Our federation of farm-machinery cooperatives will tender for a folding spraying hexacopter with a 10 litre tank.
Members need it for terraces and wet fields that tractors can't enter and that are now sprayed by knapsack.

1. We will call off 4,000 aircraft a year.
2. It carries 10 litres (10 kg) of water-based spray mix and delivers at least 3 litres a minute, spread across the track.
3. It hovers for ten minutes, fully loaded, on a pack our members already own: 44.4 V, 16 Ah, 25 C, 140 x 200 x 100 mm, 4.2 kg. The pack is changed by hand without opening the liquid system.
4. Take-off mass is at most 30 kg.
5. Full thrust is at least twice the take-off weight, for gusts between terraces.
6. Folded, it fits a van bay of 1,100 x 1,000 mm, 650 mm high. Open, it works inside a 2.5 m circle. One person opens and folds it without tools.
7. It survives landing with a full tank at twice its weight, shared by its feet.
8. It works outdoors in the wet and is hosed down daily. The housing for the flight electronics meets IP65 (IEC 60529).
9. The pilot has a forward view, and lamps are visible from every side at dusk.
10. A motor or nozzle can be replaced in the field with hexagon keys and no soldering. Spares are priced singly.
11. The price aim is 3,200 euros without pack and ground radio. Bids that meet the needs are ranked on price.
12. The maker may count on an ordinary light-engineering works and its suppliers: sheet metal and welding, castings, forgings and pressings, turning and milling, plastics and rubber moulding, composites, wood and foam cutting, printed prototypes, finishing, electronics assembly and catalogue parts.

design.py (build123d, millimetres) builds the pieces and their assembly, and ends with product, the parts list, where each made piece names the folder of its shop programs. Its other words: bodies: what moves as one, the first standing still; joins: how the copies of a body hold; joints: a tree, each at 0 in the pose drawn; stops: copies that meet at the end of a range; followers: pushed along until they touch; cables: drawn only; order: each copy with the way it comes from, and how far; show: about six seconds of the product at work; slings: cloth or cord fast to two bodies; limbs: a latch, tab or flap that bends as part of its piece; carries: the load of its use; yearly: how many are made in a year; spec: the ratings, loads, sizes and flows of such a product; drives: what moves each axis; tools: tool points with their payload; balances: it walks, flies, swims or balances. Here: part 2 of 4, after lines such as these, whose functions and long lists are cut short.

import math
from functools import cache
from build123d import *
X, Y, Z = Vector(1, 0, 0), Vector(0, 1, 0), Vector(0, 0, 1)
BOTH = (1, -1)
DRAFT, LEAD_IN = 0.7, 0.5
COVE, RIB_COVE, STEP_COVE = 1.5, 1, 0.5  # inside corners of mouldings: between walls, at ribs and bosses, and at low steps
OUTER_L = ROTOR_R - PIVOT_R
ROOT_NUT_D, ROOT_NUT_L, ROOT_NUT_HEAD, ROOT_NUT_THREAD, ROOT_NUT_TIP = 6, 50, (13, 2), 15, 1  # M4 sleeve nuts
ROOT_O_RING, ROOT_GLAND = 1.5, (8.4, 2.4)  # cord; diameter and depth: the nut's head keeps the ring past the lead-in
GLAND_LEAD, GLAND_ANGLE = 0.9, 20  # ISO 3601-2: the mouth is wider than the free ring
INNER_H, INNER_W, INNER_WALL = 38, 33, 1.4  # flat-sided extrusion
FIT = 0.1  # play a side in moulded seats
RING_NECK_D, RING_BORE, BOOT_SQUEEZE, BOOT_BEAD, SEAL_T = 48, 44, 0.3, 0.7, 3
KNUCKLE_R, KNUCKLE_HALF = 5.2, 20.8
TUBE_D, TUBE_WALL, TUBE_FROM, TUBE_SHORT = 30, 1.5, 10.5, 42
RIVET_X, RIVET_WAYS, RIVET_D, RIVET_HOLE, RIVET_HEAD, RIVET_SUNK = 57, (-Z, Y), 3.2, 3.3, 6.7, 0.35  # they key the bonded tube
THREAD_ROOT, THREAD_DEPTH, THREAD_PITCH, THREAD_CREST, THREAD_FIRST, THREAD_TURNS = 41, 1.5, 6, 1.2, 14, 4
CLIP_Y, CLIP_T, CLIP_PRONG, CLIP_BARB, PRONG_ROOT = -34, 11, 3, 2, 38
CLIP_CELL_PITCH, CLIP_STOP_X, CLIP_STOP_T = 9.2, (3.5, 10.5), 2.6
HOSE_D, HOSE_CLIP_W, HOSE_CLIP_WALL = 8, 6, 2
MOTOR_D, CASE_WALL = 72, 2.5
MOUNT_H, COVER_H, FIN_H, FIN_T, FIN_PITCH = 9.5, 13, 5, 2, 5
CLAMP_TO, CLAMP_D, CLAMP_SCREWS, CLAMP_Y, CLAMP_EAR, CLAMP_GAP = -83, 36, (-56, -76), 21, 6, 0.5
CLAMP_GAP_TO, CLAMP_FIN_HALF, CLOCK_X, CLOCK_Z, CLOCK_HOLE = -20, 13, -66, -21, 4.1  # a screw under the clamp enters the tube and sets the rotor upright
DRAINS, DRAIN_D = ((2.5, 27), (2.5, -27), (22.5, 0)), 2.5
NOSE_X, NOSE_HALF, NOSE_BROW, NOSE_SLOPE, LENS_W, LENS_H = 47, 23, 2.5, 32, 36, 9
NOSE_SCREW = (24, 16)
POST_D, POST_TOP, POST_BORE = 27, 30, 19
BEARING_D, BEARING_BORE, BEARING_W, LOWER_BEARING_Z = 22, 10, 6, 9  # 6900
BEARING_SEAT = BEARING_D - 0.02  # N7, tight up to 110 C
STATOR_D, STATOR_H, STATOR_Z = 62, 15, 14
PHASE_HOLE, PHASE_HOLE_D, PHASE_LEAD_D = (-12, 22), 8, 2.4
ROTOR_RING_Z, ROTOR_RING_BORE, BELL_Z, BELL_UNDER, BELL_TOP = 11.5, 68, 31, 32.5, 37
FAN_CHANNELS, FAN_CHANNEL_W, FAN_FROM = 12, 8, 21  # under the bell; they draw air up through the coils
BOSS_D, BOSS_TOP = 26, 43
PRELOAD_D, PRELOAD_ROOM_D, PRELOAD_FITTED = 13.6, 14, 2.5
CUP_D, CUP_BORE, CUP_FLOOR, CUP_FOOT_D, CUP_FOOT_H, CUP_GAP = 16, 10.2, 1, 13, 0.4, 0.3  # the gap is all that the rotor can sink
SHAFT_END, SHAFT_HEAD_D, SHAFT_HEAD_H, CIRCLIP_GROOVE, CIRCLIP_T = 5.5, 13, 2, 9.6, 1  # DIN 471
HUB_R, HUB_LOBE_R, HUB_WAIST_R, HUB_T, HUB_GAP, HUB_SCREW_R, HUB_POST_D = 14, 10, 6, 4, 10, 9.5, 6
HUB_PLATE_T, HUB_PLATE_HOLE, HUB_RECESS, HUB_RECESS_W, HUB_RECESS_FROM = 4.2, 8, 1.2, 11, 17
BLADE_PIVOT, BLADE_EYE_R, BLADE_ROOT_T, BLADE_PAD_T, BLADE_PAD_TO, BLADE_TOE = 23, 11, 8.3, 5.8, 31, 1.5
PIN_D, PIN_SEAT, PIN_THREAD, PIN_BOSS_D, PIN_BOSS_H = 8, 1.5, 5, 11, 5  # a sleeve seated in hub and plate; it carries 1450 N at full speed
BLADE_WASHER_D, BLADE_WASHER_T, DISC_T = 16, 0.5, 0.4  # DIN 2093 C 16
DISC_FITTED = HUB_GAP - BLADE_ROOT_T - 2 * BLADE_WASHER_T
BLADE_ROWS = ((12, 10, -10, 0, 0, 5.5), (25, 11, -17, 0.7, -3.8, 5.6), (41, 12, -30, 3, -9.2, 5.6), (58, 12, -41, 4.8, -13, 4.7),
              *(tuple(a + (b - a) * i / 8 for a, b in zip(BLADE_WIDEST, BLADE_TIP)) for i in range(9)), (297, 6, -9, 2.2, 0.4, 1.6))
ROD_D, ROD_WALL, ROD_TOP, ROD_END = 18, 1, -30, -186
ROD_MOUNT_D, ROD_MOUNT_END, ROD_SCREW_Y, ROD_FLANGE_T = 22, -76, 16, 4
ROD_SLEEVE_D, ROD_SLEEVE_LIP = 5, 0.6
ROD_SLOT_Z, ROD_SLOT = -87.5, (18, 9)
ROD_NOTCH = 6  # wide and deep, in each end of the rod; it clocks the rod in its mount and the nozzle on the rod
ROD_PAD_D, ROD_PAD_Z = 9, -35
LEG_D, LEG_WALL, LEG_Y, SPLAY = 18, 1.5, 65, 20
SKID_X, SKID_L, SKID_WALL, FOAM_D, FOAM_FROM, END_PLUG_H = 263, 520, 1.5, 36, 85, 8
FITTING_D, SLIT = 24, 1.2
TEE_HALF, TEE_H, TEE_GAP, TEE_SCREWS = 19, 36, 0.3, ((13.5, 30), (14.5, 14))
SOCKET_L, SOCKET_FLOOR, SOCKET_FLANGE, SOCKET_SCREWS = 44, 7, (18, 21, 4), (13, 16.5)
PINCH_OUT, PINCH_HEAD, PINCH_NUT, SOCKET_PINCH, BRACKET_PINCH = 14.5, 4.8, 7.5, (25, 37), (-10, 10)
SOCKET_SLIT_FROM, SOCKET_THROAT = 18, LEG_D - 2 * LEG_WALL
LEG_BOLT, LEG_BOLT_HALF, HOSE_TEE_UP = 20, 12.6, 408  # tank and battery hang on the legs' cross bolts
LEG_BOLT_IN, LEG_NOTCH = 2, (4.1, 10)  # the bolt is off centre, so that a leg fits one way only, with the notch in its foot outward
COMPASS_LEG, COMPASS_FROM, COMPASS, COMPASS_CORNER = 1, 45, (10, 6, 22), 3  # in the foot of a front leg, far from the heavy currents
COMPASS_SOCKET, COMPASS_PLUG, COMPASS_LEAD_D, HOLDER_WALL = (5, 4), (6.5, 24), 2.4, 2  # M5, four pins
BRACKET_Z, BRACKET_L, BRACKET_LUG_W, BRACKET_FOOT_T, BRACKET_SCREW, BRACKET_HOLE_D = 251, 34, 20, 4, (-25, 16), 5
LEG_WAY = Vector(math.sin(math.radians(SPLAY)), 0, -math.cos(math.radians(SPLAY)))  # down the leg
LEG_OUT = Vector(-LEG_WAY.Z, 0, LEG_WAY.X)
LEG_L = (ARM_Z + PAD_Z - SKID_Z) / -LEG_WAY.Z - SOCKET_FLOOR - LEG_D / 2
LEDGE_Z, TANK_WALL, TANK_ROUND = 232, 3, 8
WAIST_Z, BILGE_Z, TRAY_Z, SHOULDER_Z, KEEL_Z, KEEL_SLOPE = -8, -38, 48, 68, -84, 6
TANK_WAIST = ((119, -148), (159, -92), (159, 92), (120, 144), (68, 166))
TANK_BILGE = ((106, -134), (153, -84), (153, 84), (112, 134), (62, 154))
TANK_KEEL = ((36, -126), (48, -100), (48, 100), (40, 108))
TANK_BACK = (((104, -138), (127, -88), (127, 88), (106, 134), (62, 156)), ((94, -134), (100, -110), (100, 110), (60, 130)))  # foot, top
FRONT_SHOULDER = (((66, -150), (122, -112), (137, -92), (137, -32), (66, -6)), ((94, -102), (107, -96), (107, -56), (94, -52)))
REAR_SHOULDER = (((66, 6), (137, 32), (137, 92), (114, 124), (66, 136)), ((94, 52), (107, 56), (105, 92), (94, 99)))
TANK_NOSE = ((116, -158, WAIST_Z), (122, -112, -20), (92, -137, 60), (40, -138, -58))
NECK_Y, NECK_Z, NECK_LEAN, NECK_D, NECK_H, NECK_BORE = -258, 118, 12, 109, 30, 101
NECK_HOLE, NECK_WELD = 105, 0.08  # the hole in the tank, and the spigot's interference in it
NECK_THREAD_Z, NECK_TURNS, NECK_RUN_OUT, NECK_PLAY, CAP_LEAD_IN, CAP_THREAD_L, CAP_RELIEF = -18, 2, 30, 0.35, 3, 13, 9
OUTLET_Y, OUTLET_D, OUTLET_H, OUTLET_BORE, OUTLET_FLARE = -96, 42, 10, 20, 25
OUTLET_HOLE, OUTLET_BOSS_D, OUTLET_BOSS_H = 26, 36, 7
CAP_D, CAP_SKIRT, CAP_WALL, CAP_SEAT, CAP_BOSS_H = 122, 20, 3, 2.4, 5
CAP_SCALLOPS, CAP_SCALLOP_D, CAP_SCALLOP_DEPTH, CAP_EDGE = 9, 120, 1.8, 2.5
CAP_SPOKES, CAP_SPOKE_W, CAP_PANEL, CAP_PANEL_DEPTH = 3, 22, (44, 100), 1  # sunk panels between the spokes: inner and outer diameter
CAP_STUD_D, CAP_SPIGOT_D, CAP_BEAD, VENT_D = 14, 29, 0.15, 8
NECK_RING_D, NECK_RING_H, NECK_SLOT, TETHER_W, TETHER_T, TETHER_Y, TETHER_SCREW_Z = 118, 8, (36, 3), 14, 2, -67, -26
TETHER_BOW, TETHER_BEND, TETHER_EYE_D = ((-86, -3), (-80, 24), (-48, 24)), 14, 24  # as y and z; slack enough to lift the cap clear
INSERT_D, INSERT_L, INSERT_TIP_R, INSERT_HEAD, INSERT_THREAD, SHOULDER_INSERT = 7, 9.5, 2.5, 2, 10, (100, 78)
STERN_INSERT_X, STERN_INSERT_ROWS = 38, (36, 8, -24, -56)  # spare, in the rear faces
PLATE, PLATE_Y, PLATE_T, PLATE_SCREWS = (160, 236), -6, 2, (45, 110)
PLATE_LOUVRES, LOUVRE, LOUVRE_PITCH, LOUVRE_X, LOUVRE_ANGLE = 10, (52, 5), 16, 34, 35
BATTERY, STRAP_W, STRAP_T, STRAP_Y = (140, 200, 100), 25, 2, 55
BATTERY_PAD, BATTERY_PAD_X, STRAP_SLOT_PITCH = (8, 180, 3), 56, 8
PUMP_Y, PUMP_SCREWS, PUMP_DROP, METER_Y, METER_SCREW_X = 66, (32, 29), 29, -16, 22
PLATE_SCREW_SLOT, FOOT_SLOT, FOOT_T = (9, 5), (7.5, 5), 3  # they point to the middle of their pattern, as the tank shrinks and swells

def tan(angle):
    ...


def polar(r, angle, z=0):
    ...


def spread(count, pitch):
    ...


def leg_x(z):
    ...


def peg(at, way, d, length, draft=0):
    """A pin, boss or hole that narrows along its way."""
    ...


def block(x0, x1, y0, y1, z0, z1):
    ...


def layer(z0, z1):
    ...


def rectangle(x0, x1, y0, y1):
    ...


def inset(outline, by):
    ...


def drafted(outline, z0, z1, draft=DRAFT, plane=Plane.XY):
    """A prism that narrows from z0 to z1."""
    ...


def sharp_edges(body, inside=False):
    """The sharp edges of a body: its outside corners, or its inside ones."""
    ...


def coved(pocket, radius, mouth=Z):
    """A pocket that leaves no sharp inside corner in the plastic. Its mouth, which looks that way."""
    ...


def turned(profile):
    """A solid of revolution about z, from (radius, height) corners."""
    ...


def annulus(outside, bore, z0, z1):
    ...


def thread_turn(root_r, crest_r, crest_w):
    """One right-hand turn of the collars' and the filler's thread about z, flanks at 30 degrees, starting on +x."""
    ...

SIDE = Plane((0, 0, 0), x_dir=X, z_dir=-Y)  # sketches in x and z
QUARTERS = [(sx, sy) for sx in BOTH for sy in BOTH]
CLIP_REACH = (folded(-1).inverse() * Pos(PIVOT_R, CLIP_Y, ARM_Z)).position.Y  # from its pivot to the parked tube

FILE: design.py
def make_parking_clip():
    """The tube lies on the lower prong; the upper one is a spring, with the barb."""
    seat, half = TUBE_D / 2 + FIT, KNUCKLE_HALF
    back = seat + CLIP_PRONG

    def prong(side, throat):
        barb = CLIP_REACH + 9
        corners = [(3, half), (14, half), (30, half - 1), (PRONG_ROOT, back), (CLIP_REACH + 2, back), (barb, throat + CLIP_PRONG), (barb + 13, back + 2.6), (barb + 14, back), (barb, throat), (CLIP_REACH, throat)]
        return [(x, side * z) for x, z in corners][::side]

    outline = prong(1, TUBE_D / 2 - CLIP_BARB) + prong(-1, seat - 0.05)
    cells = [rectangle(x, x + 7.2, z - 3.7, z + 3.7) for x in (5.1, 14.1, 23.1) for z in spread(4, CLIP_CELL_PITCH)]
    cells += [[(32.1, s), (CLIP_REACH - seat - 2.5, s), (CLIP_REACH - 15.5, s * 8), *far] for s, far in ((1, [(CLIP_REACH - 15, 10), (PRONG_ROOT - 2.4, 10), (PRONG_ROOT - 2.4, 15.5), (32.1, 16.5)]), (-1, [(CLIP_REACH - 10, -15), (32.1, -17)]))]
    slit = [(PRONG_ROOT, seat - 2.9), (CLIP_REACH - 10, seat - 2.9), (CLIP_REACH - 10, 5), (CLIP_REACH - 1, 5), (CLIP_REACH - 1, seat + 0.1), (PRONG_ROOT + 0.8, seat + 0.1), (PRONG_ROOT, seat - 0.7)]
    with BuildPart() as clip:
        add([drafted(outline, 0, s * CLIP_T / 2, 1, SIDE) for s in BOTH])
        add(peg((0, 0, -half), Z, CLIP_T - 1.2, 2 * half))
        add([peg((CLIP_REACH, 0, 0), Y * s, 2 * seat, CLIP_T, -1) for s in BOTH], mode=Mode.SUBTRACT)
        add([drafted(slit, 0, s * CLIP_T, -1, SIDE) for s in BOTH], mode=Mode.SUBTRACT)
        add([drafted(cell, s * CLIP_T / 2, s * 1.5, 2, SIDE) for cell in cells for s in BOTH], mode=Mode.SUBTRACT)
        add(peg((0, 0, -half), Z, 4.1, 2 * half), mode=Mode.SUBTRACT)
    return clip.part


def hose_clip_places(tall):
    """Heights of the pinch screw, and the hose's centre as y and z."""
    screw_z = -tall / 2 - HOSE_CLIP_WALL - 3.5
    return screw_z, (3.5, screw_z - 9.6)


def hose_clip(wide, tall):
    screw_z, (hose_y, hose_z) = hose_clip_places(tall)
    with BuildSketch() as bore:
        Circle(tall / 2)
        Rectangle(wide + (wide == tall), tall + 1, mode=Mode.INTERSECT)
    with BuildPart() as clip:
        with BuildSketch(Plane.YZ):
            add(offset(bore.sketch, HOSE_CLIP_WALL, mode=Mode.PRIVATE))
            Polygon(*rectangle(-3.8, 0, screw_z - 3.2, screw_z + 5.5), align=None)
            Polygon(*rectangle(0, 8.4, screw_z - 3.2, screw_z + 3.2), align=None)
            Polygon(*rectangle(0, 4.5, screw_z - 5, screw_z + 8), align=None)
            with Locations((hose_y, hose_z)):
                Circle(HOSE_D / 2 + 1.6)
                Circle(HOSE_D / 2, mode=Mode.SUBTRACT)
                Rectangle(HOSE_D - 1.5, HOSE_D, align=(Align.CENTER, Align.MAX), mode=Mode.SUBTRACT)
            add(bore.sketch, mode=Mode.SUBTRACT)
            Polygon(*rectangle(-SLIT / 2, SLIT / 2, screw_z - 4.4, 0), align=None, mode=Mode.SUBTRACT)
        extrude(amount=HOSE_CLIP_W / 2, both=True)
        add([peg((0, 0, screw_z), -Y, 3.2, 5), peg((0, 0, screw_z), Y, 2.4, 9)], mode=Mode.SUBTRACT)
    return clip.part


def make_inner_hose_clip():
    return hose_clip(INNER_W, INNER_H)


def make_outer_hose_clip():
    return hose_clip(TUBE_D, TUBE_D)


# ---------------------------------------------------------------- drives and propellers

CLAMP_HOLES = [(x, s * CLAMP_Y) for x in CLAMP_SCREWS for s in BOTH]
NOSE_HOLES = [(NOSE_SCREW[0], s * NOSE_SCREW[1]) for s in BOTH]
ROD_HOLES = [(0, s * ROD_SCREW_Y) for s in BOTH]
HUB_HOLES = [tuple(polar(HUB_SCREW_R, 45 + 90 * i))[:2] for i in range(4)]
CASE_NECK = [(-20, -27), (-20, 27), (-47, 18.5), (-47, -18.5)]
CASE_NOSE = [(20, -NOSE_HALF - 2), (NOSE_X, 1 - NOSE_HALF), (NOSE_X, NOSE_HALF - 1), (20, NOSE_HALF + 2)]
UPPER_BEARING_Z = POST_TOP - BEARING_W
CAST_DRAFT = 2


def lens_window():
    return drafted(rectangle(NOSE_X - 6.3, NOSE_X + 3, -LENS_W / 2 - 0.9, LENS_W / 2 + 0.9), 0, -LENS_H, 4)


def under_brow(wall=0):
    """What lies under the slope over the lamp."""
    return Pos(NOSE_X, 0, NOSE_BROW) * Rot(0, NOSE_SLOPE, 0) * block(-80, 40, -40, 40, -80, -wall)


def case_half(high, ear):
    """Drum, nose, neck and half of the tube clamp, hollow, on one side of the arm's axis."""
    side = math.copysign(1, high)
    room = high - side * CASE_WALL
    with BuildPart() as half:
        add(peg((0, 0, 0), Z * side, MOTOR_D, abs(high), CAST_DRAFT))
        add([drafted(CASE_NECK, 0, high - 0.3 * side, CAST_DRAFT), drafted(CASE_NOSE, 0, high - 0.3 * side, CAST_DRAFT) & under_brow()])
        add(peg((CLAMP_TO - 1, 0, 0), X, CLAMP_D, -CLAMP_TO) & drafted(rectangle(CLAMP_TO, 4 - TUBE_SHORT, -25, 25), 0, side * 25, CAST_DRAFT))
        add(drafted(rectangle(CLAMP_SCREWS[1], CLAMP_SCREWS[0], -CLAMP_Y - 3, CLAMP_Y + 3), 0, side * 3.5, CAST_DRAFT))
        add([peg((x, y, 0), Z * side, 9.4, ear, CAST_DRAFT) for x, y in CLAMP_HOLES])
        add(peg((0, 0, 0), Z * side, MOTOR_D - 2 * CASE_WALL, abs(room), 3), mode=Mode.SUBTRACT)
        add(drafted([(-20, -23.5), (-20, 23.5), (-TUBE_SHORT - 2, 13), (-TUBE_SHORT - 2, -13)], 0, room - 0.2 * side, 3), mode=Mode.SUBTRACT)
        add(drafted(inset(CASE_NOSE, CASE_WALL), 0, room - 0.2 * side, 3) & under_brow(CASE_WALL), mode=Mode.SUBTRACT)
        add(peg((CLAMP_TO - 2, 0, 0), X, TUBE_D, -CLAMP_TO) & drafted(rectangle(CLAMP_TO - 5, 0.8 - TUBE_SHORT, -25, 25), 0, side * 25, 3), mode=Mode.SUBTRACT)
        add([peg((x, y, room), Z * -side, 9, abs(room), 3) for x, y in NOSE_HOLES])
    return half.part


@cache
def mount_casting():
    under, seat = MOUNT_H - CASE_WALL, LOWER_BEARING_Z + BEARING_W
    with BuildPart() as mount:
        add(case_half(MOUNT_H, CLAMP_EAR))
        add(peg((0, 0, MOUNT_H), Z, POST_D + 4, STATOR_Z - MOUNT_H, CAST_DRAFT))
        add(peg((0, 0, STATOR_Z), Z, POST_D + 1.4, POST_TOP - STATOR_Z, 1.5))
        add(drafted(rectangle(CLAMP_TO - 1, CLAMP_GAP_TO, -MOTOR_D / 2, MOTOR_D / 2), 0, CLAMP_GAP), mode=Mode.SUBTRACT)  # so that the screws squeeze the tube
        add([peg((0, 0, under), Z, BEARING_D - 0.8, seat - under - 0.5, 3), peg((0, 0, seat - 0.5), Z, POST_BORE - 0.6, 11, 3), peg((0, 0, POST_TOP), -Z, BEARING_D - 0.8, BEARING_W - 0.5, 3)], mode=Mode.SUBTRACT)
        add(peg((*PHASE_HOLE, under), Z, PHASE_HOLE_D, CASE_WALL, 3), mode=Mode.SUBTRACT)
        add([peg((x, y, CLAMP_EAR), -Z, 3.9, CLAMP_EAR, 2.5) for x, y in CLAMP_HOLES], mode=Mode.SUBTRACT)
    return mount.part


def make_motor_mount():
    post, mouth = POST_D / 2, BEARING_SEAT + 2 * LEAD_IN
    with BuildPart() as mount:
        add(mount_casting())
        add(turned([(post, STATOR_Z), (POST_D, STATOR_Z), (POST_D, POST_TOP), (post - LEAD_IN, POST_TOP), (post, POST_TOP - LEAD_IN)]), mode=Mode.SUBTRACT)
        add([peg((0, 0, LOWER_BEARING_Z + BEARING_W), -Z, BEARING_SEAT, 9), peg((0, 0, UPPER_BEARING_Z), Z, BEARING_SEAT, BEARING_W), peg((0, 0, 0), Z, POST_BORE, POST_TOP)], mode=Mode.SUBTRACT)
        add([peg((0, 0, POST_TOP), -Z, mouth, 1, 45), peg((0, 0, MOUNT_H - CASE_WALL), Z, mouth, 1, 45)], mode=Mode.SUBTRACT)
        add([peg((x, y, 0), Z, 3, MOUNT_H) for x, y in NOSE_HOLES], mode=Mode.SUBTRACT)
    return mount.part


@cache
def cover_casting():
    tips = -COVER_H - FIN_H
    fins = [(x, max(math.sqrt(max((MOTOR_D / 2 - 2) ** 2 - x**2, 0)), 19)) for x in range(-35, NOSE_X - 3, FIN_PITCH)]
    with BuildPart() as clamp_fins:
        add([drafted(rectangle(x - FIN_T / 2 - 0.2, x + FIN_T / 2 + 0.2, -CLAMP_FIN_HALF, CLAMP_FIN_HALF), 1 - COVER_H, tips - 1, CAST_DRAFT) for x in range(CLAMP_TO + 3, -35, FIN_PITCH)])
        add(peg((CLOCK_X, 0, -COVER_H), -Z, 9, -CLOCK_Z - COVER_H, CAST_DRAFT))
        add(peg((CLAMP_TO, 0, 0), X, TUBE_D + 2, -CLAMP_TO), mode=Mode.SUBTRACT)
    with BuildPart() as cover:
        add(case_half(-COVER_H, CLAMP_EAR + 2))
        add(clamp_fins.part)
        add(lens_window(), mode=Mode.SUBTRACT)
        add(drafted(rectangle(-6.5, 6.5, MOTOR_D / 2 - 1.5, MOTOR_D / 2 + 0.1), 0, -3, CAST_DRAFT))  # a flat for the gate
        add([drafted(rectangle(x - FIN_T / 2 - 0.2, x + FIN_T / 2 + 0.2, -half, half), 1 - COVER_H, tips, CAST_DRAFT) for x, half in fins])
        add([peg((x, y, 1 - COVER_H), -Z, 10, FIN_H + 1, CAST_DRAFT) for x, y in ROD_HOLES])
        add([peg((x, y, tips), Z, 8, FIN_H, 3) for x, y in NOSE_HOLES], mode=Mode.SUBTRACT)
        add([peg((x, y, 0), -Z, 4.2, COVER_H, 1.8) for x, y in NOSE_HOLES], mode=Mode.SUBTRACT)
    return cover.part


def make_controller_cover():
    with BuildPart() as cover:
        add(cover_casting())
        add([peg((x, y, 0), -Z, 3, CLAMP_EAR + 3) for x, y in CLAMP_HOLES], mode=Mode.SUBTRACT)
        add([peg((x, y, -COVER_H - FIN_H), Z, 3, FIN_H + CASE_WALL + 1) for x, y in ROD_HOLES], mode=Mode.SUBTRACT)
        add([peg((CLOCK_X, 0, CLOCK_Z), Z, 4, -CLOCK_Z), *(peg((x, y, -COVER_H - FIN_H), Z, DRAIN_D, FIN_H + CASE_WALL + 1) for x, y in DRAINS)], mode=Mode.SUBTRACT)
    return cover.part


BELL_SKIRT_Z, BELL_ROOM_D, BELL_NECK_D, BELL_RIM_Z, BELL_CHAMFER, BELL_BREAK = BELL_Z - 2.5, 64, 70, 34.5, 1, 0.3
BELL_SPIGOT_D = ROTOR_RING_BORE - 0.06  # bonded
BELL_BORE = BEARING_BORE - 0.03  # pressed on the shaft
PRELOAD_FROM, CUP_TOP = POST_TOP + CUP_FLOOR, BELL_UNDER - CUP_GAP
PRELOAD_TO = PRELOAD_FROM + PRELOAD_FITTED


def make_bell():
    rim = MOTOR_D / 2
    with BuildPart() as bell:
        with BuildSketch(Plane.XZ):
            Polygon((BELL_BORE / 2, BELL_UNDER), (BELL_ROOM_D / 2, BELL_UNDER), (BELL_ROOM_D / 2, BELL_SKIRT_Z), (BELL_SPIGOT_D / 2 - 0.3, BELL_SKIRT_Z), (BELL_SPIGOT_D / 2, BELL_SKIRT_Z + 0.3),
                    (BELL_SPIGOT_D / 2, BELL_Z), (BELL_NECK_D / 2, BELL_Z), (BELL_NECK_D / 2, BELL_RIM_Z), (rim - BELL_BREAK, BELL_RIM_Z), (rim, BELL_RIM_Z + BELL_BREAK), (rim, BELL_TOP - BELL_CHAMFER),
                    (rim - BELL_CHAMFER, BELL_TOP), (BOSS_D / 2, BELL_TOP), (BOSS_D / 2, BOSS_TOP), (BELL_BORE / 2 + LEAD_IN, BOSS_TOP), (BELL_BORE / 2, BOSS_TOP - LEAD_IN), align=None)
        revolve(axis=Axis.Z)
        add(peg((0, 0, PRELOAD_TO), -Z, PRELOAD_ROOM_D, PRELOAD_FITTED), mode=Mode.SUBTRACT)
        with BuildSketch(Plane.XY.offset(BELL_RIM_Z)):
            with PolarLocations((FAN_FROM + MOTOR_D / 2) / 2, FAN_CHANNELS):
                SlotCenterToCenter(MOTOR_D / 2 - FAN_FROM, FAN_CHANNEL_W)
        extrude(amount=BELL_SKIRT_Z - BELL_RIM_Z, mode=Mode.SUBTRACT)
        with Locations([(x, y, BOSS_TOP) for x, y in HUB_HOLES]):
            Hole(1.5)
    return bell.part


def make_spring_cup():
    """It stands on the upper bearing's inner ring and holds the preload spring. The bell lands on its rim, 0.7 above the coils."""
    bore, room, rim, foot = CUP_BORE / 2, PRELOAD_ROOM_D / 2, CUP_D / 2, CUP_FOOT_D / 2
    with BuildPart() as cup:
        with BuildSketch(Plane.XZ):
            Polygon((bore, POST_TOP), (foot, POST_TOP), (foot, POST_TOP + CUP_FOOT_H), (rim, POST_TOP + CUP_FOOT_H), (rim, CUP_TOP), (room, CUP_TOP), (room, PRELOAD_FROM), (bore, PRELOAD_FROM), align=None)
        revolve(axis=Axis.Z)
    return cup.part


CIRCLIP_Z, CIRCLIP_GROOVE_W = LOWER_BEARING_Z - CIRCLIP_T, CIRCLIP_T + 0.1


def make_rotor_shaft():
    r, head, top = BEARING_BORE / 2, SHAFT_HEAD_D / 2, BOSS_TOP + SHAFT_HEAD_H
    with BuildPart() as shaft:
        with BuildSketch(Plane.XZ):
            Polygon((0, SHAFT_END), (r - 0.5, SHAFT_END), (r, SHAFT_END + 0.5), (r, CIRCLIP_Z), (CIRCLIP_GROOVE / 2, CIRCLIP_Z), (CIRCLIP_GROOVE / 2, CIRCLIP_Z + CIRCLIP_GROOVE_W), (r, CIRCLIP_Z + CIRCLIP_GROOVE_W),
                    (r, BOSS_TOP), (head, BOSS_TOP), (head, top), (0, top), align=None)
        revolve(axis=Axis.Z)
    return shaft.part


HUB_PIVOTS = [(0, s * BLADE_PIVOT) for s in BOTH]
HUB_PILOT = SHAFT_HEAD_D + 0.1  # on the shaft's head
HUB_WAIST_Y = (BLADE_PIVOT**2 + (HUB_R + HUB_WAIST_R) ** 2 - (HUB_LOBE_R + HUB_WAIST_R) ** 2) / (2 * BLADE_PIVOT)
HUB_WAIST_X = math.sqrt((HUB_R + HUB_WAIST_R) ** 2 - HUB_WAIST_Y**2)  # the centre of the arc that joins disc and lobe


def dog_bone():
    """The plan of the hub and its plate, with a lobe round each pivot."""
    with BuildSketch() as plan:
        for s in BOTH:
            Polygon((0, 0), (s * HUB_WAIST_X, s * HUB_WAIST_Y), (0, s * BLADE_PIVOT), (-s * HUB_WAIST_X, s * HUB_WAIST_Y), align=None)
        with Locations([(sx * HUB_WAIST_X, sy * HUB_WAIST_Y) for sx, sy in QUARTERS]):
            Circle(HUB_WAIST_R, mode=Mode.SUBTRACT)
        Circle(HUB_R)
        with Locations(HUB_PIVOTS):
            Circle(HUB_LOBE_R)
    return plan.sketch


def pin_seats(z, side):
    """The sleeves' seats in a face, each with its lead-in."""
    return [cut for x, y in HUB_PIVOTS for cut in (peg((x, y, z), Z * side, PIN_D, PIN_SEAT), peg((x, y, z), Z * side, PIN_D + 0.6, 0.6, 45))]


def make_propeller_hub():
    plan = dog_bone()
    with BuildPart() as hub:
        extrude(plan, amount=HUB_T, dir=Z)
        add([peg((x, y, 0), -Z, PIN_BOSS_D, PIN_BOSS_H) for x, y in HUB_PIVOTS])
        add([peg((0, 0, 0), Z, HUB_PILOT, HUB_T), *(peg((x, y, 0), Z, 3.2, HUB_T) for x, y in HUB_HOLES)], mode=Mode.SUBTRACT)
        add([*pin_seats(HUB_T, -1), *(peg((x, y, HUB_T), -Z, PIN_THREAD, HUB_T + PIN_BOSS_H) for x, y in HUB_PIVOTS)], mode=Mode.SUBTRACT)
    return hub.part


def make_hub_plate():
    plan = dog_bone()
    with BuildPart() as plate:
        extrude(plan, amount=HUB_PLATE_T, dir=Z)
        with BuildSketch(Plane.XY.offset(HUB_PLATE_T)):
            with Locations([(0, s * (BLADE_PIVOT + HUB_RECESS_FROM) / 2) for s in BOTH]):
                SlotCenterToCenter(BLADE_PIVOT - HUB_RECESS_FROM, HUB_RECESS_W, rotation=90)
        extrude(amount=-HUB_RECESS, mode=Mode.SUBTRACT)
        add([peg((0, 0, 0), Z, HUB_PLATE_HOLE, HUB_PLATE_T), *(peg((x, y, 0), Z, 3.2, HUB_PLATE_T) for x, y in HUB_HOLES)], mode=Mode.SUBTRACT)
        add([*pin_seats(0, 1), *(peg((x, y, 0), Z, PIN_THREAD + 0.3, HUB_PLATE_T) for x, y in HUB_PIVOTS)], mode=Mode.SUBTRACT)
    return plate.part


def blade_edges(row, hand):
    """The leading and the trailing edge of a section."""
    x, lead, trail, high, low, _ = row
    return Vector(x, hand * lead, high), Vector(x, hand * trail, low)


def aerofoil(row, hand):
    lead, trail = blade_edges(row, hand)
    swell, land = ((0, 0), (0.08, 0.6), (0.3, 1), (0.6, 0.8), (0.85, 0.38), (1, 0)), 0.45
    camber = 0.7 if row[3] else 0.5
    upper, lower = ([lead + (trail - lead) * u + Z * s * (land + share * v * (row[5] - 2 * land)) for u, v in swell] for s, share in ((1, camber), (-1, 1 - camber)))
    chord = [u for u, _ in swell]
    return Wire([Edge.make_spline(upper, parameters=chord), Edge.make_line(upper[-1], lower[-1]), Edge.make_spline(lower, parameters=chord), Edge.make_line(lower[0], upper[0])])


def blade(hand):
    """For a 640 mm propeller, along +x from its pivot. A pad runs out from the eye to a point."""
    half = BLADE_EYE_R - 0.3
    pad = [(0, -half), (15, -half), (BLADE_PAD_TO, -1), (BLADE_PAD_TO, 1), (15, half), (0, half)]
    with BuildPart() as part:
        add(Solid.make_loft([aerofoil(row, hand) for row in BLADE_ROWS]))
        for s in BOTH:
            add([peg((0, 0, 0), Z * s, 2 * BLADE_EYE_R, BLADE_PAD_T / 2, 2), drafted(pad, 0, s * BLADE_PAD_T / 2, 2), peg((0, 0, 0), Z * s, BLADE_WASHER_D - 1.6, BLADE_ROOT_T / 2, 2)])
        add(peg((0, 0, -BLADE_ROOT_T / 2), Z, PIN_D + FIT, BLADE_ROOT_T), mode=Mode.SUBTRACT)
    return part.part


def make_blade_ccw():
    return blade(1)


def make_blade_cw():
    return blade(-1)


# ---------------------------------------------------------------- spray drops

def rod_key(z, side):
    """The rib that enters the notch in one end of the rod, from that end."""
    half = ROD_NOTCH / 2 - FIT
    return block(-ROD_D / 2 - 0.5, ROD_WALL + 0.5 - ROD_D / 2, -half, half, z, z + side * half)


def make_rod_mount():
    """Rubber, so that the rod gives way when it is knocked. Its top is at z = 0."""
    top = -COVER_H - FIN_H
    length = top - ROD_MOUNT_END
    with BuildPart() as mount:
        with BuildSketch():
            SlotCenterToCenter(2 * ROD_SCREW_Y, 11, rotation=90)
            Circle(ROD_MOUNT_D / 2 + 2)
        extrude(amount=-ROD_FLANGE_T)
        add(peg((0, 0, 0), -Z, ROD_MOUNT_D + 2, length, 1))
        add([peg((0, s * (ROD_MOUNT_D / 2 + 1), ROD_PAD_Z - top), Y * -s, ROD_PAD_D, 2, -20) for s in BOTH])
        add([peg((0, 0, -length), Z, ROD_D, ROD_TOP - ROD_MOUNT_END), peg((0, 0, 0), -Z, ROD_D - 5, length)], mode=Mode.SUBTRACT)
        add(rod_key(ROD_TOP - top, -1))
        add([peg((x, y, 0), -Z, ROD_SLEEVE_D, ROD_FLANGE_T) for x, y in ROD_HOLES], mode=Mode.SUBTRACT)
    return mount.part


def make_drop_rod():
    with BuildPart() as rod:
        with BuildSketch(Plane.XY.offset(ROD_END)):
            Circle(ROD_D / 2)
            Circle(ROD_D / 2 - ROD_WALL, mode=Mode.SUBTRACT)
        extrude(amount=ROD_TOP - ROD_END)
        with BuildSketch(Plane.YZ):
            with Locations((0, ROD_SLOT_Z)):
                SlotOverall(*ROD_SLOT, rotation=90)  # the hose goes in here
            with Locations((0, ROD_TOP), (0, ROD_END)):
                SlotOverall(2 * ROD_NOTCH, ROD_NOTCH, rotation=90)
        extrude(amount=-ROD_D, mode=Mode.SUBTRACT)
    return rod.part


# ---------------------------------------------------------------- landing gear

def pinch_at(along):
    return LEG_WAY * along + LEG_OUT * PINCH_OUT


def pinch_ears(along):
    """Two ears across the slit of a leg clamp."""
    plane = Plane(pinch_at(along), x_dir=LEG_OUT, z_dir=Y)
    ear = [(-6, -4.5), (2, -4.5), (4.5, -2), (4.5, 2), (2, 4.5), (-6, 4.5)]
    return [drafted(ear, 0, to, 1, plane) for to in (PINCH_NUT, -PINCH_HEAD)]


def pinch_holes(along):
    return [peg(pinch_at(along), -Y, 3.2, PINCH_HEAD), peg(pinch_at(along), Y, 2.4, PINCH_NUT)]


def leg_slit(start, end):
    return Plane((0, 0, 0), x_dir=LEG_OUT, z_dir=LEG_WAY) * drafted(rectangle(0, 25, -SLIT / 2 - 0.2, SLIT / 2 + 0.2), end, start, 0.55)


def bore_mouth(along):
    """The lead-in of a leg clamp."""
    return peg(LEG_WAY * along, LEG_WAY * -math.copysign(1, along), LEG_D + 2 * LEAD_IN, 2, 20)


SOCKET_HOLES = [(a * SOCKET_SCREWS[0], b * SOCKET_SCREWS[1]) for a, b in QUARTERS]

LEG_BOLT_AT = LEG_WAY * LEG_BOLT - LEG_OUT * LEG_BOLT_IN


def moulded_leg_socket():
    long, wide, thick = SOCKET_FLANGE
    with BuildPart() as socket:
        add([drafted(rectangle(-long, long, -thick - 0.2, 5), 0, s * wide, 0.6, SIDE) for s in BOTH])
        add(peg(LEG_WAY * -6, LEG_WAY, FITTING_D, SOCKET_L + 6))
        add([drafted([(-long + 0.5, -2), (0, -2), (0, -28), (-2, -28)], 0, s * 1.5, 1, SIDE) for s in BOTH])
        add([ear for along in SOCKET_PINCH for ear in pinch_ears(along)])
        add([peg(LEG_BOLT_AT + Y * (s * LEG_D / 2), Y * s, 7.5, LEG_BOLT_HALF - LEG_D / 2, 1) for s in BOTH])
        add(block(-40, 40, -40, 40, 0, 20), mode=Mode.SUBTRACT)
        add([peg(LEG_WAY * SOCKET_FLOOR, LEG_WAY, LEG_D, SOCKET_L), bore_mouth(SOCKET_L), peg(LEG_WAY * SOCKET_FLOOR, -LEG_WAY, SOCKET_THROAT, 12, 2), leg_slit(SOCKET_SLIT_FROM, SOCKET_L + 1)], mode=Mode.SUBTRACT)
        add([hole for along in SOCKET_PINCH for hole in pinch_holes(along)], mode=Mode.SUBTRACT)
    return socket.part


def make_leg_socket():
    with BuildPart() as socket:
        add(moulded_leg_socket())
        add([peg((x, y, 0), -Z, 4.3, SOCKET_FLANGE[2] + 0.3) for x, y in SOCKET_HOLES], mode=Mode.SUBTRACT)
        add(peg(LEG_BOLT_AT - Y * LEG_BOLT_HALF, Y, 3.2, 2 * LEG_BOLT_HALF), mode=Mode.SUBTRACT)
    return socket.part


BRACKET_FOOT_Z = LEDGE_Z + INSERT_HEAD - BRACKET_Z
BRACKET_HOLES = [(BRACKET_SCREW[0], s * BRACKET_SCREW[1]) for s in BOTH]


def moulded_bracket():
    foot, x, half = BRACKET_FOOT_Z, BRACKET_SCREW[0], BRACKET_LUG_W / 2
    lug = [(x - 7, foot - 3), (-4, foot - 3), (-13.5, 10), (x - 3, 10), (x - 7, 6)]
    pocket = [(x - 4, foot + BRACKET_FOOT_T + FIT), (-8.5, foot + BRACKET_FOOT_T + FIT), (-15.5, 7), (x - 2, 7), (x - 4, 5)]
    over_sole = layer(foot, BRACKET_L)
    with BuildPart() as bracket:
        add([drafted(lug, 0, s * half, 0.6, SIDE) & over_sole for s in BOTH])
        add(peg(LEG_WAY * (-BRACKET_L / 2), LEG_WAY, FITTING_D, BRACKET_L))
        add([ear for along in BRACKET_PINCH for ear in pinch_ears(along)])
        fillet(sharp_edges(bracket.part, inside=True), RIB_COVE)
        add([drafted(rectangle(x - 7, x + 7, foot - 3, foot + BRACKET_FOOT_T + 0.15), 0, s * (BRACKET_SCREW[1] + 6), 0.6, SIDE) & over_sole for s in BOTH])
        fillet([edge for edge in sharp_edges(bracket.part, inside=True) if abs(abs(edge.center().Y) - half) < FIT], RIB_COVE)
        add([coved(drafted(pocket, s * (half + 2 * RIB_COVE), s * 1.5, 1, SIDE), RIB_COVE, Y * -s) for s in BOTH], mode=Mode.SUBTRACT)
        add([peg(LEG_WAY * -BRACKET_L, LEG_WAY, LEG_D, 2 * BRACKET_L), *(bore_mouth(s * BRACKET_L / 2) for s in BOTH), leg_slit(-BRACKET_L / 2 - 1, BRACKET_L / 2 + 1)], mode=Mode.SUBTRACT)
        add([hole for along in BRACKET_PINCH for hole in pinch_holes(along)], mode=Mode.SUBTRACT)
    return bracket.part


def make_tank_bracket():
    with BuildPart() as bracket:
        add(moulded_bracket())
        add([peg((x, y, BRACKET_FOOT_Z), Z, BRACKET_HOLE_D, BRACKET_FOOT_T + 1) for x, y in BRACKET_HOLES], mode=Mode.SUBTRACT)
    return bracket.part


TEE_HEAD_X, TEE_BOSS_X = 4.5, 8


def make_tee_half():
    """Two of these, one turned about the leg, clamp the leg (z) to the skid (y)."""
    with BuildPart() as tee:
        add([peg((0, -TEE_HALF - 1, 0), Y, FITTING_D, 2 * TEE_HALF + 2), peg((0, 0, 0), Z, FITTING_D - 0.4, TEE_H + 1)])
        add(drafted(rectangle(-TEE_HALF, TEE_HALF, -20, TEE_H), TEE_GAP, 15, 1, Plane.YZ), mode=Mode.INTERSECT)
        add([peg((TEE_GAP, s * y, z), X, 8.4, (TEE_HEAD_X if s > 0 else TEE_BOSS_X) - TEE_GAP, 1) for y, z in TEE_SCREWS for s in BOTH])
        add([peg((0, -30, 0), Y, LEG_D, 60), peg((0, 0, 0), Z, LEG_D, TEE_H + 1)], mode=Mode.SUBTRACT)
        add([peg((0, s * y, z), X, 3.2 if s > 0 else 2.4, 10) for y, z in TEE_SCREWS for s in BOTH], mode=Mode.SUBTRACT)
        add([peg((15, y, z), -X, 6.4, 15 - TEE_HEAD_X, 1) for y, z in TEE_SCREWS], mode=Mode.SUBTRACT)
    return tee.part


def compass_outline():
    """Seen along y. One corner is cut, so that it enters its holder one way only."""
    half, top = COMPASS[0] / 2, COMPASS_FROM + COMPASS[2]
    return [(-half, COMPASS_FROM), (half - COMPASS_CORNER, COMPASS_FROM), (half, COMPASS_FROM + COMPASS_CORNER), (half, top), (-half, top)]


def make_compass_holder():
    """It stands on the skid tube, whose axis is at z = 0, and its key lies in the notch of the leg."""
    d, half, key, foot, top = LEG_D - 2 * LEG_WALL - 2 * FIT, COMPASS[1] / 2, LEG_NOTCH[0] - FIT, LEG_D / 2, COMPASS_FROM + COMPASS[2] - 2
    back, key_top = half + HOLDER_WALL, foot + LEG_NOTCH[1] - FIT
    with BuildPart() as holder:
        add([drafted(rectangle(-d, d, foot, top), 0, to, DRAFT, SIDE) for to in (half, -back)])
        add(peg((0, 0, 0), Z, d, top + 1), mode=Mode.INTERSECT)
        with BuildSketch(Plane.YZ.offset(d / 2 - 1)):
            with Locations((0, key_top - key / 2)):
                Circle(key / 2)
            Polygon(*rectangle(-key / 2, key / 2, foot + 1, key_top - key / 2), align=None)
        extrude(amount=LEG_WALL + 0.7)
        add(drafted(inset(compass_outline(), -FIT / 2), -half, back, -DRAFT, SIDE), mode=Mode.SUBTRACT)
        add(drafted(rectangle(-COMPASS[0] / 2, COMPASS[0] / 2, foot + HOLDER_WALL, COMPASS_FROM - HOLDER_WALL), -half, back, -DRAFT, SIDE), mode=Mode.SUBTRACT)
    return holder.part


def tube(d, wall, length):
    with BuildPart() as part:
        with BuildSketch():
            Circle(d / 2)
            Circle(d / 2 - wall, mode=Mode.SUBTRACT)
        extrude(amount=length)
    return part.part


def make_skid_tube():
    return tube(LEG_D, SKID_WALL, SKID_L)


FOAM_WALL = (FOAM_D - LEG_D + 0.6) / 2  # stretched over the tube


def make_foam_sleeve():
    return tube(FOAM_D, FOAM_WALL, SKID_L / 2 - FOAM_FROM)


def make_skid_plug():
    bore = LEG_D - 2 * SKID_WALL
    with BuildPart() as plug:
        Cylinder(FOAM_D / 2, END_PLUG_H, align=(Align.CENTER, Align.CENTER, Align.MIN))
        fillet(plug.edges().sort_by(Axis.Z)[-1], END_PLUG_H - 0.5)
        add(turned([(bore / 2 - 3, 0), (bore / 2 + 0.35, 0), (bore / 2 + 0.35, -13), (bore / 2 - 1, -15), (bore / 2 - 2.7, -15)]))
    return plug.part


# ---------------------------------------------------------------- tank

def stern(z):
    """A place on the tank's rear faces, over its core at that height; its z points out."""
    back = [(plan[-1][1], level) for plan, level in zip(TANK_BACK, (WAIST_Z - 12, TRAY_Z))]
    keel, bilge, waist = (TANK_KEEL[-1][1], KEEL_Z + TANK_KEEL[-1][1] * tan(KEEL_SLOPE)), (TANK_BILGE[-1][1], BILGE_Z), (TANK_WAIST[-1][1], WAIST_Z)
    low, high = (Vector(0, *corner) for corner in (back if z > WAIST_Z else (bilge, waist) if z > BILGE_Z else (keel, bilge)))
    return Plane(low + (high - low) * ((z - low.Z) / (high.Z - low.Z)), x_dir=X, z_dir=(high - low).cross(X)).location * Pos(0, 0, TANK_ROUND)


NECK = Pos(0, NECK_Y, NECK_Z) * Rot(NECK_LEAN, 0, 0)  # the top of the filler neck
KEEL = Pos(0, 0, KEEL_Z) * Rot(KEEL_SLOPE, 0, 0) * Pos(0, 0, -TANK_ROUND)  # the tank's underside
OUTLET = KEEL * Pos(0, OUTLET_Y, 0) * Rot(NECK_LEAN - KEEL_SLOPE, 0, 0) * Pos(0, 0, -OUTLET_H)  # the end of its spigot
TRAY_TOP = TRAY_Z + TANK_ROUND
LEDGE_INSERTS = [Pos(sx * (leg_x(BRACKET_Z) + x), sy * LEG_Y + y, 0) for sx, sy in QUARTERS for x, y in BRACKET_HOLES]
PLATE_HOLES = [(sx * PLATE_SCREWS[0], sy * PLATE_SCREWS[1]) for sx, sy in QUARTERS]
TRAY_INSERTS = [Pos(x, PLATE_Y + y, TRAY_TOP) for x, y in PLATE_HOLES]
PUMP_INSERTS = [KEEL * Pos(sx * PUMP_SCREWS[0], PUMP_Y + sy * PUMP_SCREWS[1], 0) * Rot(180, 0, 0) for sx, sy in QUARTERS]
METER_INSERTS = [KEEL * Pos(s * METER_SCREW_X, METER_Y, 0) * Rot(180, 0, 0) for s in BOTH]
SHOULDER_INSERTS = [Pos(sx * SHOULDER_INSERT[0], sy * SHOULDER_INSERT[1], SHOULDER_Z + TANK_ROUND) for sx, sy in QUARTERS]  # spare
STERN_INSERTS = [stern(z) * Pos(s * STERN_INSERT_X, 0, 0) for z in STERN_INSERT_ROWS for s in BOTH]
TANK_INSERTS = LEDGE_INSERTS + TRAY_INSERTS + SHOULDER_INSERTS + PUMP_INSERTS + METER_INSERTS + STERN_INSERTS
PLATFORM_R = NECK_RING_D / 2 + 2


@cache
def tank_skin(wall=0):
    def ring(plan, z):
        return [(x, y, z) for x, y in plan]

    def both_sides(points):
        return [(s * x, y, z) for x, y, z in points for s in BOTH]

    foot = WAIST_Z - 12
    keel = [(x, y, KEEL_Z + y * tan(KEEL_SLOPE)) for x, y in TANK_KEEL]
    platform = [tuple((NECK * Pos(polar(PLATFORM_R, 15 + 30 * i, -NECK_H - TANK_ROUND))).position) for i in range(12)]
    cores = [both_sides(ring(TANK_WAIST, WAIST_Z) + ring(TANK_BILGE, BILGE_Z) + keel), both_sides(ring(TANK_BACK[0], foot) + ring(TANK_BACK[1], TRAY_Z)), both_sides(TANK_NOSE) + platform]
    cores += [[(s * x, y, z) for x, y, z in ring(base, foot - 2) + ring(top, SHOULDER_Z)] for base, top in (FRONT_SHOULDER, REAR_SHOULDER) for s in BOTH]
    rounded = [ConvexPolyhedron(points).solid().offset_3d([], TANK_ROUND - wall, kind=Kind.ARC) for points in cores]
    boss = peg((0, 0, -wall), -Z, OUTLET_D - 2 * wall * tan(45 - OUTLET_FLARE / 2), OUTLET_H + 6, -OUTLET_FLARE)
    with BuildPart() as skin:
        for part in rounded:
            add(part)
        add(OUTLET * Rot(180, 0, 0) * boss.fillet(TANK_WALL + 1 - wall, [boss.edges().sort_by(Axis.Z)[-1]]))
    return skin.part


def insert_pocket(wall=0):
    """The shank of an insert, with so much plastic round it; the plastic thickens in the corner."""
    r, deep = INSERT_D / 2 + wall, INSERT_L + wall
    root = [(r + 2, 1), (r + 2, 1 - wall), (r, -1 - wall)] if wall else [(r, 1)]
    pocket = turned([(0, 1), *root, (r, -deep), (0, -deep)])
    return pocket.fillet(INSERT_TIP_R + wall, [pocket.edges().sort_by(Axis.Z)[0]])


def tank_body(wall=0):
    """The skin, drawn in round each blind insert, so that no screw meets the liquid."""
    pocket = insert_pocket(wall)
    with BuildPart() as body:
        add(tank_skin(wall))
        add([place * pocket for place in TANK_INSERTS], mode=Mode.SUBTRACT)
    return body.part


def make_tank():
    with BuildPart() as tank:
        add(tank_body())
        add(tank_body(TANK_WALL), mode=Mode.SUBTRACT)
        add([NECK * peg((0, 0, 1 - NECK_H), -Z, NECK_HOLE, TANK_WALL + 2), OUTLET * peg((0, 0, -1), Z, OUTLET_HOLE, TANK_WALL + 2)], mode=Mode.SUBTRACT)
    return tank.part


CAP_TOP, CAP_BORE, CAP_GROOVE_W = CAP_SEAT + CAP_WALL, NECK_D + 2 * NECK_PLAY, THREAD_CREST + 0.5
CAP_RELIEF_D = CAP_BORE + 2 * THREAD_DEPTH + 0.3
CAP_STUD_TOP = CAP_TOP + CAP_BOSS_H + TETHER_T + 0.3
CAP_MOUTH = [(CAP_RELIEF_D, CAP_LEAD_IN), (CAP_BORE, CAP_LEAD_IN + 1)]  # diameter and depth; it pilots on the neck's ridge
CAP_THREAD_Z = NECK_THREAD_Z - THREAD_PITCH / 4  # where the thread crosses +x


def neck_slots():
    """One in each side of the ring. They open only into the room that takes the weld's flash."""
    with BuildPart() as slots:
        with BuildSketch(Plane.YZ):
            with Locations((0, NECK_RING_H / 2 - NECK_H - 0.6)):
                SlotOverall(*NECK_SLOT)
        extrude(amount=NECK_RING_D, both=True)
    return slots.part


def moulded_filler_neck():
    foot, wide, spigot = -NECK_H, NECK_RING_D / 2, (NECK_HOLE + NECK_WELD) / 2
    shelf, tip = foot + NECK_RING_H, foot - TANK_WALL
    ridge = thread_turn(NECK_D / 2 - 0.4, NECK_D / 2 + THREAD_DEPTH, THREAD_CREST)
    ridges = [Rot(0, 0, 90) * Pos(0, 0, NECK_THREAD_Z + THREAD_PITCH * i) * ridge for i in range(NECK_TURNS)]
    full, end, top = polar(NECK_D / 2 + THREAD_DEPTH, 90 - NECK_RUN_OUT), NECK_D / 2 - 0.2, NECK_THREAD_Z + NECK_TURNS * THREAD_PITCH
    ramp = (full.X**2 + (end - full.Y) ** 2) / (2 * (end - full.Y))  # the radius on which the ridge runs out, so that the cap starts
    run_out = block(-1, full.X + 2, full.Y - 5, wide, top - 3, top + 3) - peg((0, end - ramp, top - 4), Z, 2 * ramp, 8)
    with BuildPart() as neck:
        with BuildSketch(Plane.XZ):
            Polygon((NECK_BORE / 2, 0), (NECK_D / 2 - 0.5, 0), (NECK_D / 2, -0.5), (NECK_D / 2, shelf + 1), (wide, shelf), (wide, foot), (wide - 2.4, foot), (wide - 2.5, shelf - 2), (NECK_D / 2, shelf - 2),
                    (NECK_D / 2 - 0.1, foot), (spigot, foot), (spigot, tip + LEAD_IN), (spigot - LEAD_IN, tip), (NECK_BORE / 2 + 0.4, tip), align=None)
        revolve(axis=Axis.Z)
        add([*ridges[:-1], ridges[-1] - run_out])
        add(neck_slots() - peg((0, 0, foot), Z, NECK_D + 2, NECK_RING_H), mode=Mode.SUBTRACT)
        add([drafted(rectangle(TETHER_Y, 1.5 - wide, foot + 0.4, shelf - 0.4), 0, s * 2.8, DRAFT, Plane.YZ) for s in BOTH])  # the tether's lug
    return neck.part


def make_filler_neck():
    """Spin-welded into the tank all round, by its spigot and the shoulder over it."""
    with BuildPart() as neck:
        add(moulded_filler_neck())
        add(peg((0, TETHER_Y - 1, TETHER_SCREW_Z), Y, 2.4, 12), mode=Mode.SUBTRACT)
    return neck.part


def moulded_filler_cap(bore=CAP_BORE, draft=0):
    spigot, under = CAP_SPIGOT_D / 2, CAP_SEAT - SEAL_T
    with BuildPart() as cap:
        add(peg((0, 0, -CAP_SKIRT), Z, CAP_D, CAP_SKIRT + CAP_TOP, DRAFT))
        fillet(cap.edges().sort_by(Axis.Z)[-1], CAP_EDGE)
        add([peg(polar((CAP_D + CAP_SCALLOP_D) / 2 - CAP_SCALLOP_DEPTH, 360 / CAP_SCALLOPS * (i + 0.5), -CAP_SKIRT), Z, CAP_SCALLOP_D, CAP_SKIRT + CAP_TOP, -DRAFT) for i in range(CAP_SCALLOPS)], mode=Mode.SUBTRACT)
        with BuildSketch(Plane.XY.offset(CAP_TOP)) as panels:
            Circle(CAP_PANEL[1] / 2)
            Circle(CAP_PANEL[0] / 2, mode=Mode.SUBTRACT)
            with PolarLocations(CAP_D / 4, CAP_SPOKES):
                Rectangle(CAP_D / 2, CAP_SPOKE_W, mode=Mode.SUBTRACT)
            fillet(panels.vertices(), 3)
        extrude(amount=-CAP_PANEL_DEPTH, taper=30, mode=Mode.SUBTRACT)
        add([peg((0, 0, CAP_TOP), Z, 31, CAP_BOSS_H, 5), peg((0, 0, CAP_TOP + CAP_BOSS_H), Z, CAP_STUD_D, CAP_STUD_TOP - CAP_TOP - CAP_BOSS_H, 1)])
        add(peg((0, 0, -CAP_SKIRT), Z, bore, CAP_SKIRT + CAP_SEAT, draft), mode=Mode.SUBTRACT)
        add(turned([(0, CAP_SEAT), (spigot, CAP_SEAT), (spigot, under), (spigot + CAP_BEAD, under - 0.3), (spigot - 0.6, under - 1.5), (0, under - 1.5)]))  # its bead keeps the seal
        add([peg((0, 0, under - 1.5), Z, 25.4, CAP_SEAT + CAP_BOSS_H - under + 1.5, 2), peg((0, 0, 0), Z, VENT_D, 20)], mode=Mode.SUBTRACT)
    return cap.part


def make_filler_cap():
    groove = thread_turn(CAP_BORE / 2 - 0.4, CAP_BORE / 2 + THREAD_DEPTH, CAP_GROOVE_W)
    with BuildPart() as cap:
        add(moulded_filler_cap())
        add(annulus(CAP_RELIEF_D, NECK_BORE, CAP_THREAD_L - CAP_SKIRT, CAP_THREAD_L - CAP_SKIRT + CAP_RELIEF).rotate(Axis.Z, 45), mode=Mode.SUBTRACT)
        add([Pos(0, 0, CAP_THREAD_Z + THREAD_PITCH * i) * groove for i in range(3)], mode=Mode.SUBTRACT)
        add(turned([(0, -CAP_SKIRT), (CAP_RELIEF_D / 2, -CAP_SKIRT), *((d / 2, deep - CAP_SKIRT) for d, deep in CAP_MOUTH), (0, CAP_MOUTH[-1][1] - CAP_SKIRT)]).rotate(Axis.Z, 45), mode=Mode.SUBTRACT)
    return cap.part


CAP_SEAL_D, CAP_SEAL_BORE = NECK_D, CAP_SPIGOT_D - 1


def make_cap_seal():
    return tube(CAP_SEAL_D, (CAP_SEAL_D - CAP_SEAL_BORE) / 2, SEAL_T)


def make_tether():
    eye, leg = CAP_TOP + CAP_BOSS_H, TETHER_Y - TETHER_T / 2
    with BuildPart() as tether:
        with BuildLine(Plane.YZ) as way:
            FilletPolyline((leg, -NECK_H - 1), (leg, TETHER_SCREW_Z + 11), *TETHER_BOW, (-22, eye + TETHER_T / 2), (0, eye + TETHER_T / 2), radius=TETHER_BEND)
        with BuildSketch(Plane((0, leg, -NECK_H - 1))):
            Rectangle(TETHER_W, TETHER_T)
        sweep(path=way.line)
        add(peg((0, 0, eye), Z, TETHER_EYE_D, TETHER_T))
        add([peg((0, 0, eye), Z, CAP_STUD_D + 0.6, TETHER_T), peg((0, TETHER_Y + 1, TETHER_SCREW_Z), -Y, 3.2, 5)], mode=Mode.SUBTRACT)
    return tether.part


def plate_slots():
    """Centre, length, width and angle of each slot."""
    louvres = [((s * LOUVRE_X, y), *LOUVRE, s * LOUVRE_ANGLE) for y in spread(PLATE_LOUVRES, LOUVRE_PITCH) for s in BOTH]
    side, end = ((size + STRAP_T) / 2 for size in BATTERY[:2])
    straps = [((x, y), STRAP_W + 5, 4, 90) for y in (-STRAP_Y, 0, STRAP_Y) for x in (-side, STRAP_SLOT_PITCH - side, 0, side - STRAP_SLOT_PITCH, side)]
    screws = [((x, y), *PLATE_SCREW_SLOT, math.degrees(math.atan2(y, x))) for x, y in PLATE_HOLES]
    return screws + louvres + straps + [((0, s * y), STRAP_W + 5, 4, 0) for y in (end, end + STRAP_SLOT_PITCH) for s in BOTH]


PLATE_CORNER = 14


def make_battery_plate():
    with BuildPart() as plate:
        with BuildSketch():
            RectangleRounded(*PLATE, PLATE_CORNER)
            for at, length, width, angle in plate_slots():
                with Locations(at):
                    SlotOverall(length, width, rotation=angle, mode=Mode.SUBTRACT)
        extrude(amount=PLATE_T)
    return plate.part


# ---------------------------------------------------------------- bought pieces

def hex_socket(z, across, depth):
    return drafted([tuple(polar(across / math.sqrt(3), 60 * i))[:2] for i in range(6)], z, z - depth, 0)


def cap_screw(d, length):
    head, key = {3: (5.5, 2.5), 4: (7, 3), 5: (8.5, 4), 6: (10, 5)}[d]
    with BuildPart() as screw:
        add(turned([(0, -length), (0.38 * d, -length), (d / 2, 0.12 * d - length), (d / 2, 0), (head / 2, 0), (head / 2, 0.9 * d), (0.45 * head, d), (0, d)]))
        add(hex_socket(d, key, 0.55 * d), mode=Mode.SUBTRACT)
    return screw.part


def button_screw(d, length):
    r, high, key = {3: (2.85, 1.65, 2), 4: (3.8, 2.2, 2.5), 5: (4.75, 2.75, 3)}[d]
    with BuildPart() as screw:
        add(turned([(0, -length), (0.38 * d, -length), (d / 2, 0.12 * d - length), (d / 2, 0), (r, 0), (r, 0.15 * high), (0.91 * r, 0.4 * high), (0.45 * r, high), (0, high)]))
        add(hex_socket(high, key, 0.65 * high), mode=Mode.SUBTRACT)
    return screw.part


def lock_nut(d):
    flats, steel, high = {3: (5.5, 2.4, 4), 4: (7, 3.2, 5), 5: (8, 4.7, 6.2)}[d]
    with BuildPart() as nut:
        with BuildSketch():
            RegularPolygon(flats / 2, 6, major_radius=False)
        extrude(amount=steel)
        add(peg((0, 0, steel), Z, 0.94 * flats, high - steel, 15))
        Hole(d / 2)
    return nut.part


def washer(outside, bore, z0, z1):
    with BuildPart() as part:
        add(annulus(outside, bore, z0, z1))
    return part.part


def case(length, width, height, corner=3):
    with BuildPart() as part:
        with BuildSketch():
            RectangleRounded(length, width, corner)
        extrude(amount=height)
        chamfer(part.edges().group_by(Axis.Z)[-1], corner / 3)
    return part.part


def make_root_nut():
    """Blind, so that no water follows its thread. Its tip is tapered to enter the O-ring. The face of its head that bears is at z = 0."""
    head, high = ROOT_NUT_HEAD
    barrel = ROOT_NUT_L - ROOT_NUT_TIP
    with BuildPart() as nut:
        add([peg((0, 0, 0), -Z, head, high), peg((0, 0, 0), Z, ROOT_NUT_D, barrel), peg((0, 0, barrel), Z, ROOT_NUT_D, ROOT_NUT_TIP, GLAND_ANGLE)])
        chamfer(nut.edges().sort_by(Axis.Z)[0], 0.3)
        add([peg((0, 0, ROOT_NUT_L), -Z, 4, ROOT_NUT_THREAD), hex_socket(3 - high, 3, 3)], mode=Mode.SUBTRACT)
    return nut.part


def make_bolt_seal():
    with BuildPart() as ring:
        Torus((ROOT_NUT_D + ROOT_O_RING) / 2, ROOT_O_RING / 2)
    return ring.part


def make_blade_sleeve():
    r, bore, length = PIN_D / 2 - 0.01, PIN_THREAD / 2 + 0.1, HUB_GAP + 2 * PIN_SEAT
    with BuildPart() as sleeve:
        add(turned([(bore, 0), (r - 0.2, 0), (r, 0.2), (r, length - 0.2), (r - 0.2, length), (bore, length)]))
    return sleeve.part


def make_outer_tube():
    with BuildPart() as arm:
        add(Pos(TUBE_FROM, 0, 0) * Rot(0, 90, 0) * tube(TUBE_D, TUBE_WALL, OUTER_L - TUBE_SHORT - TUBE_FROM))
        add([peg((OUTER_L + CLOCK_X, 0, 0), -Z, CLOCK_HOLE, TUBE_D), *(peg((RIVET_X, 0, 0), out, RIVET_HOLE, TUBE_D) for out in RIVET_WAYS)], mode=Mode.SUBTRACT)
    return arm.part


def make_leg():
    with BuildPart() as leg:
        add(tube(LEG_D, LEG_WALL, LEG_L))
        add(peg((-LEG_BOLT_IN, -LEG_D, LEG_L + SOCKET_FLOOR - LEG_BOLT), Y, 3.2, 2 * LEG_D), mode=Mode.SUBTRACT)
        with BuildSketch(Plane.YZ):
            SlotOverall(2 * LEG_NOTCH[1], LEG_NOTCH[0], rotation=90)
        extrude(amount=LEG_D, mode=Mode.SUBTRACT)
    return leg.part


def make_rod_sleeve():
    """The screw is tightened on it, and squeezes the rubber by no more than its lip."""
    with BuildPart() as sleeve:
        add([annulus(ROD_SLEEVE_D, 3.1, -ROD_FLANGE_T, 0), annulus(7.6, 3.1, -ROD_FLANGE_T, ROD_SLEEVE_LIP - ROD_FLANGE_T)])
    return sleeve.part


def cable_tie(d, other=None):
    """Round one thing, or round two side by side; other: the second one's distance and diameter."""
    def loop(grow):
        with BuildSketch() as inside:
            Circle(d / 2 + grow)
            if other:
                apart, small = other
                lean = math.degrees(math.acos((d - small) / 2 / apart))
                with Locations((apart, 0)):
                    Circle(small / 2 + grow)
                Polygon(*(tuple(X * x + polar(across / 2 + grow, s * lean))[:2] for x, across, s in ((0, d, -1), (apart, small, -1), (apart, small, 1), (0, d, 1))), align=None)
        return inside.sketch

    outside, inside = loop(1), loop(0)
    with BuildPart() as tie:
        extrude(outside, amount=3.6)
        add(block(-d / 2 - 4, -d / 2 - 0.3, -2.5, 2.5, 0, 4.6))
        extrude(inside, amount=3.6, mode=Mode.SUBTRACT)
    return tie.part


def make_disc_spring():
    """Free height 0.9; it is drawn 0.1 into the washer above it."""
    rim, bore, top = BLADE_WASHER_D / 2, PIN_D / 2 + 0.1, DISC_FITTED + 0.1
    with BuildPart() as spring:
        add(turned([(rim, 0), (rim, DISC_T), (bore, top), (bore, top - DISC_T)]))
    return spring.part


def make_preload_spring():
    """Three turns of three waves, crest to crest; it is drawn 0.1 into the bell."""
    thick = 0.2
    rise = (PRELOAD_FITTED + 0.1 - thick) / 3

    def section(turn, i):
        z = PRELOAD_FROM + rise * (turn + (i // 2 + turn) % 2)
        return Wire.make_polygon([polar(d / 2, 30 * i, z + up) for d, up in ((BEARING_BORE + 0.6, 0), (PRELOAD_D, 0), (PRELOAD_D, thick), (BEARING_BORE + 0.6, thick))])

    with BuildPart() as spring:
        add([Solid.make_loft([section(turn, i), section(turn, i + 1)], ruled=True) for turn in range(3) for i in range(12)])
    return spring.part


def make_circlip():
    with BuildPart() as ring:
        with BuildSketch():
            with Locations((0, 0.36)):
                Circle(CIRCLIP_GROOVE / 2 + 1.44)
            with Locations((0, -5.3)):
                Rectangle(8.4, 4.8)
            Circle(CIRCLIP_GROOVE / 2 + 3.3, mode=Mode.INTERSECT)
            Circle(CIRCLIP_GROOVE / 2, mode=Mode.SUBTRACT)
            Rectangle(2.4, 10, align=(Align.CENTER, Align.MAX), mode=Mode.SUBTRACT)
            with Locations((-2.7, -6), (2.7, -6)):
                Circle(0.75, mode=Mode.SUBTRACT)
        extrude(amount=CIRCLIP_T)
    return ring.part
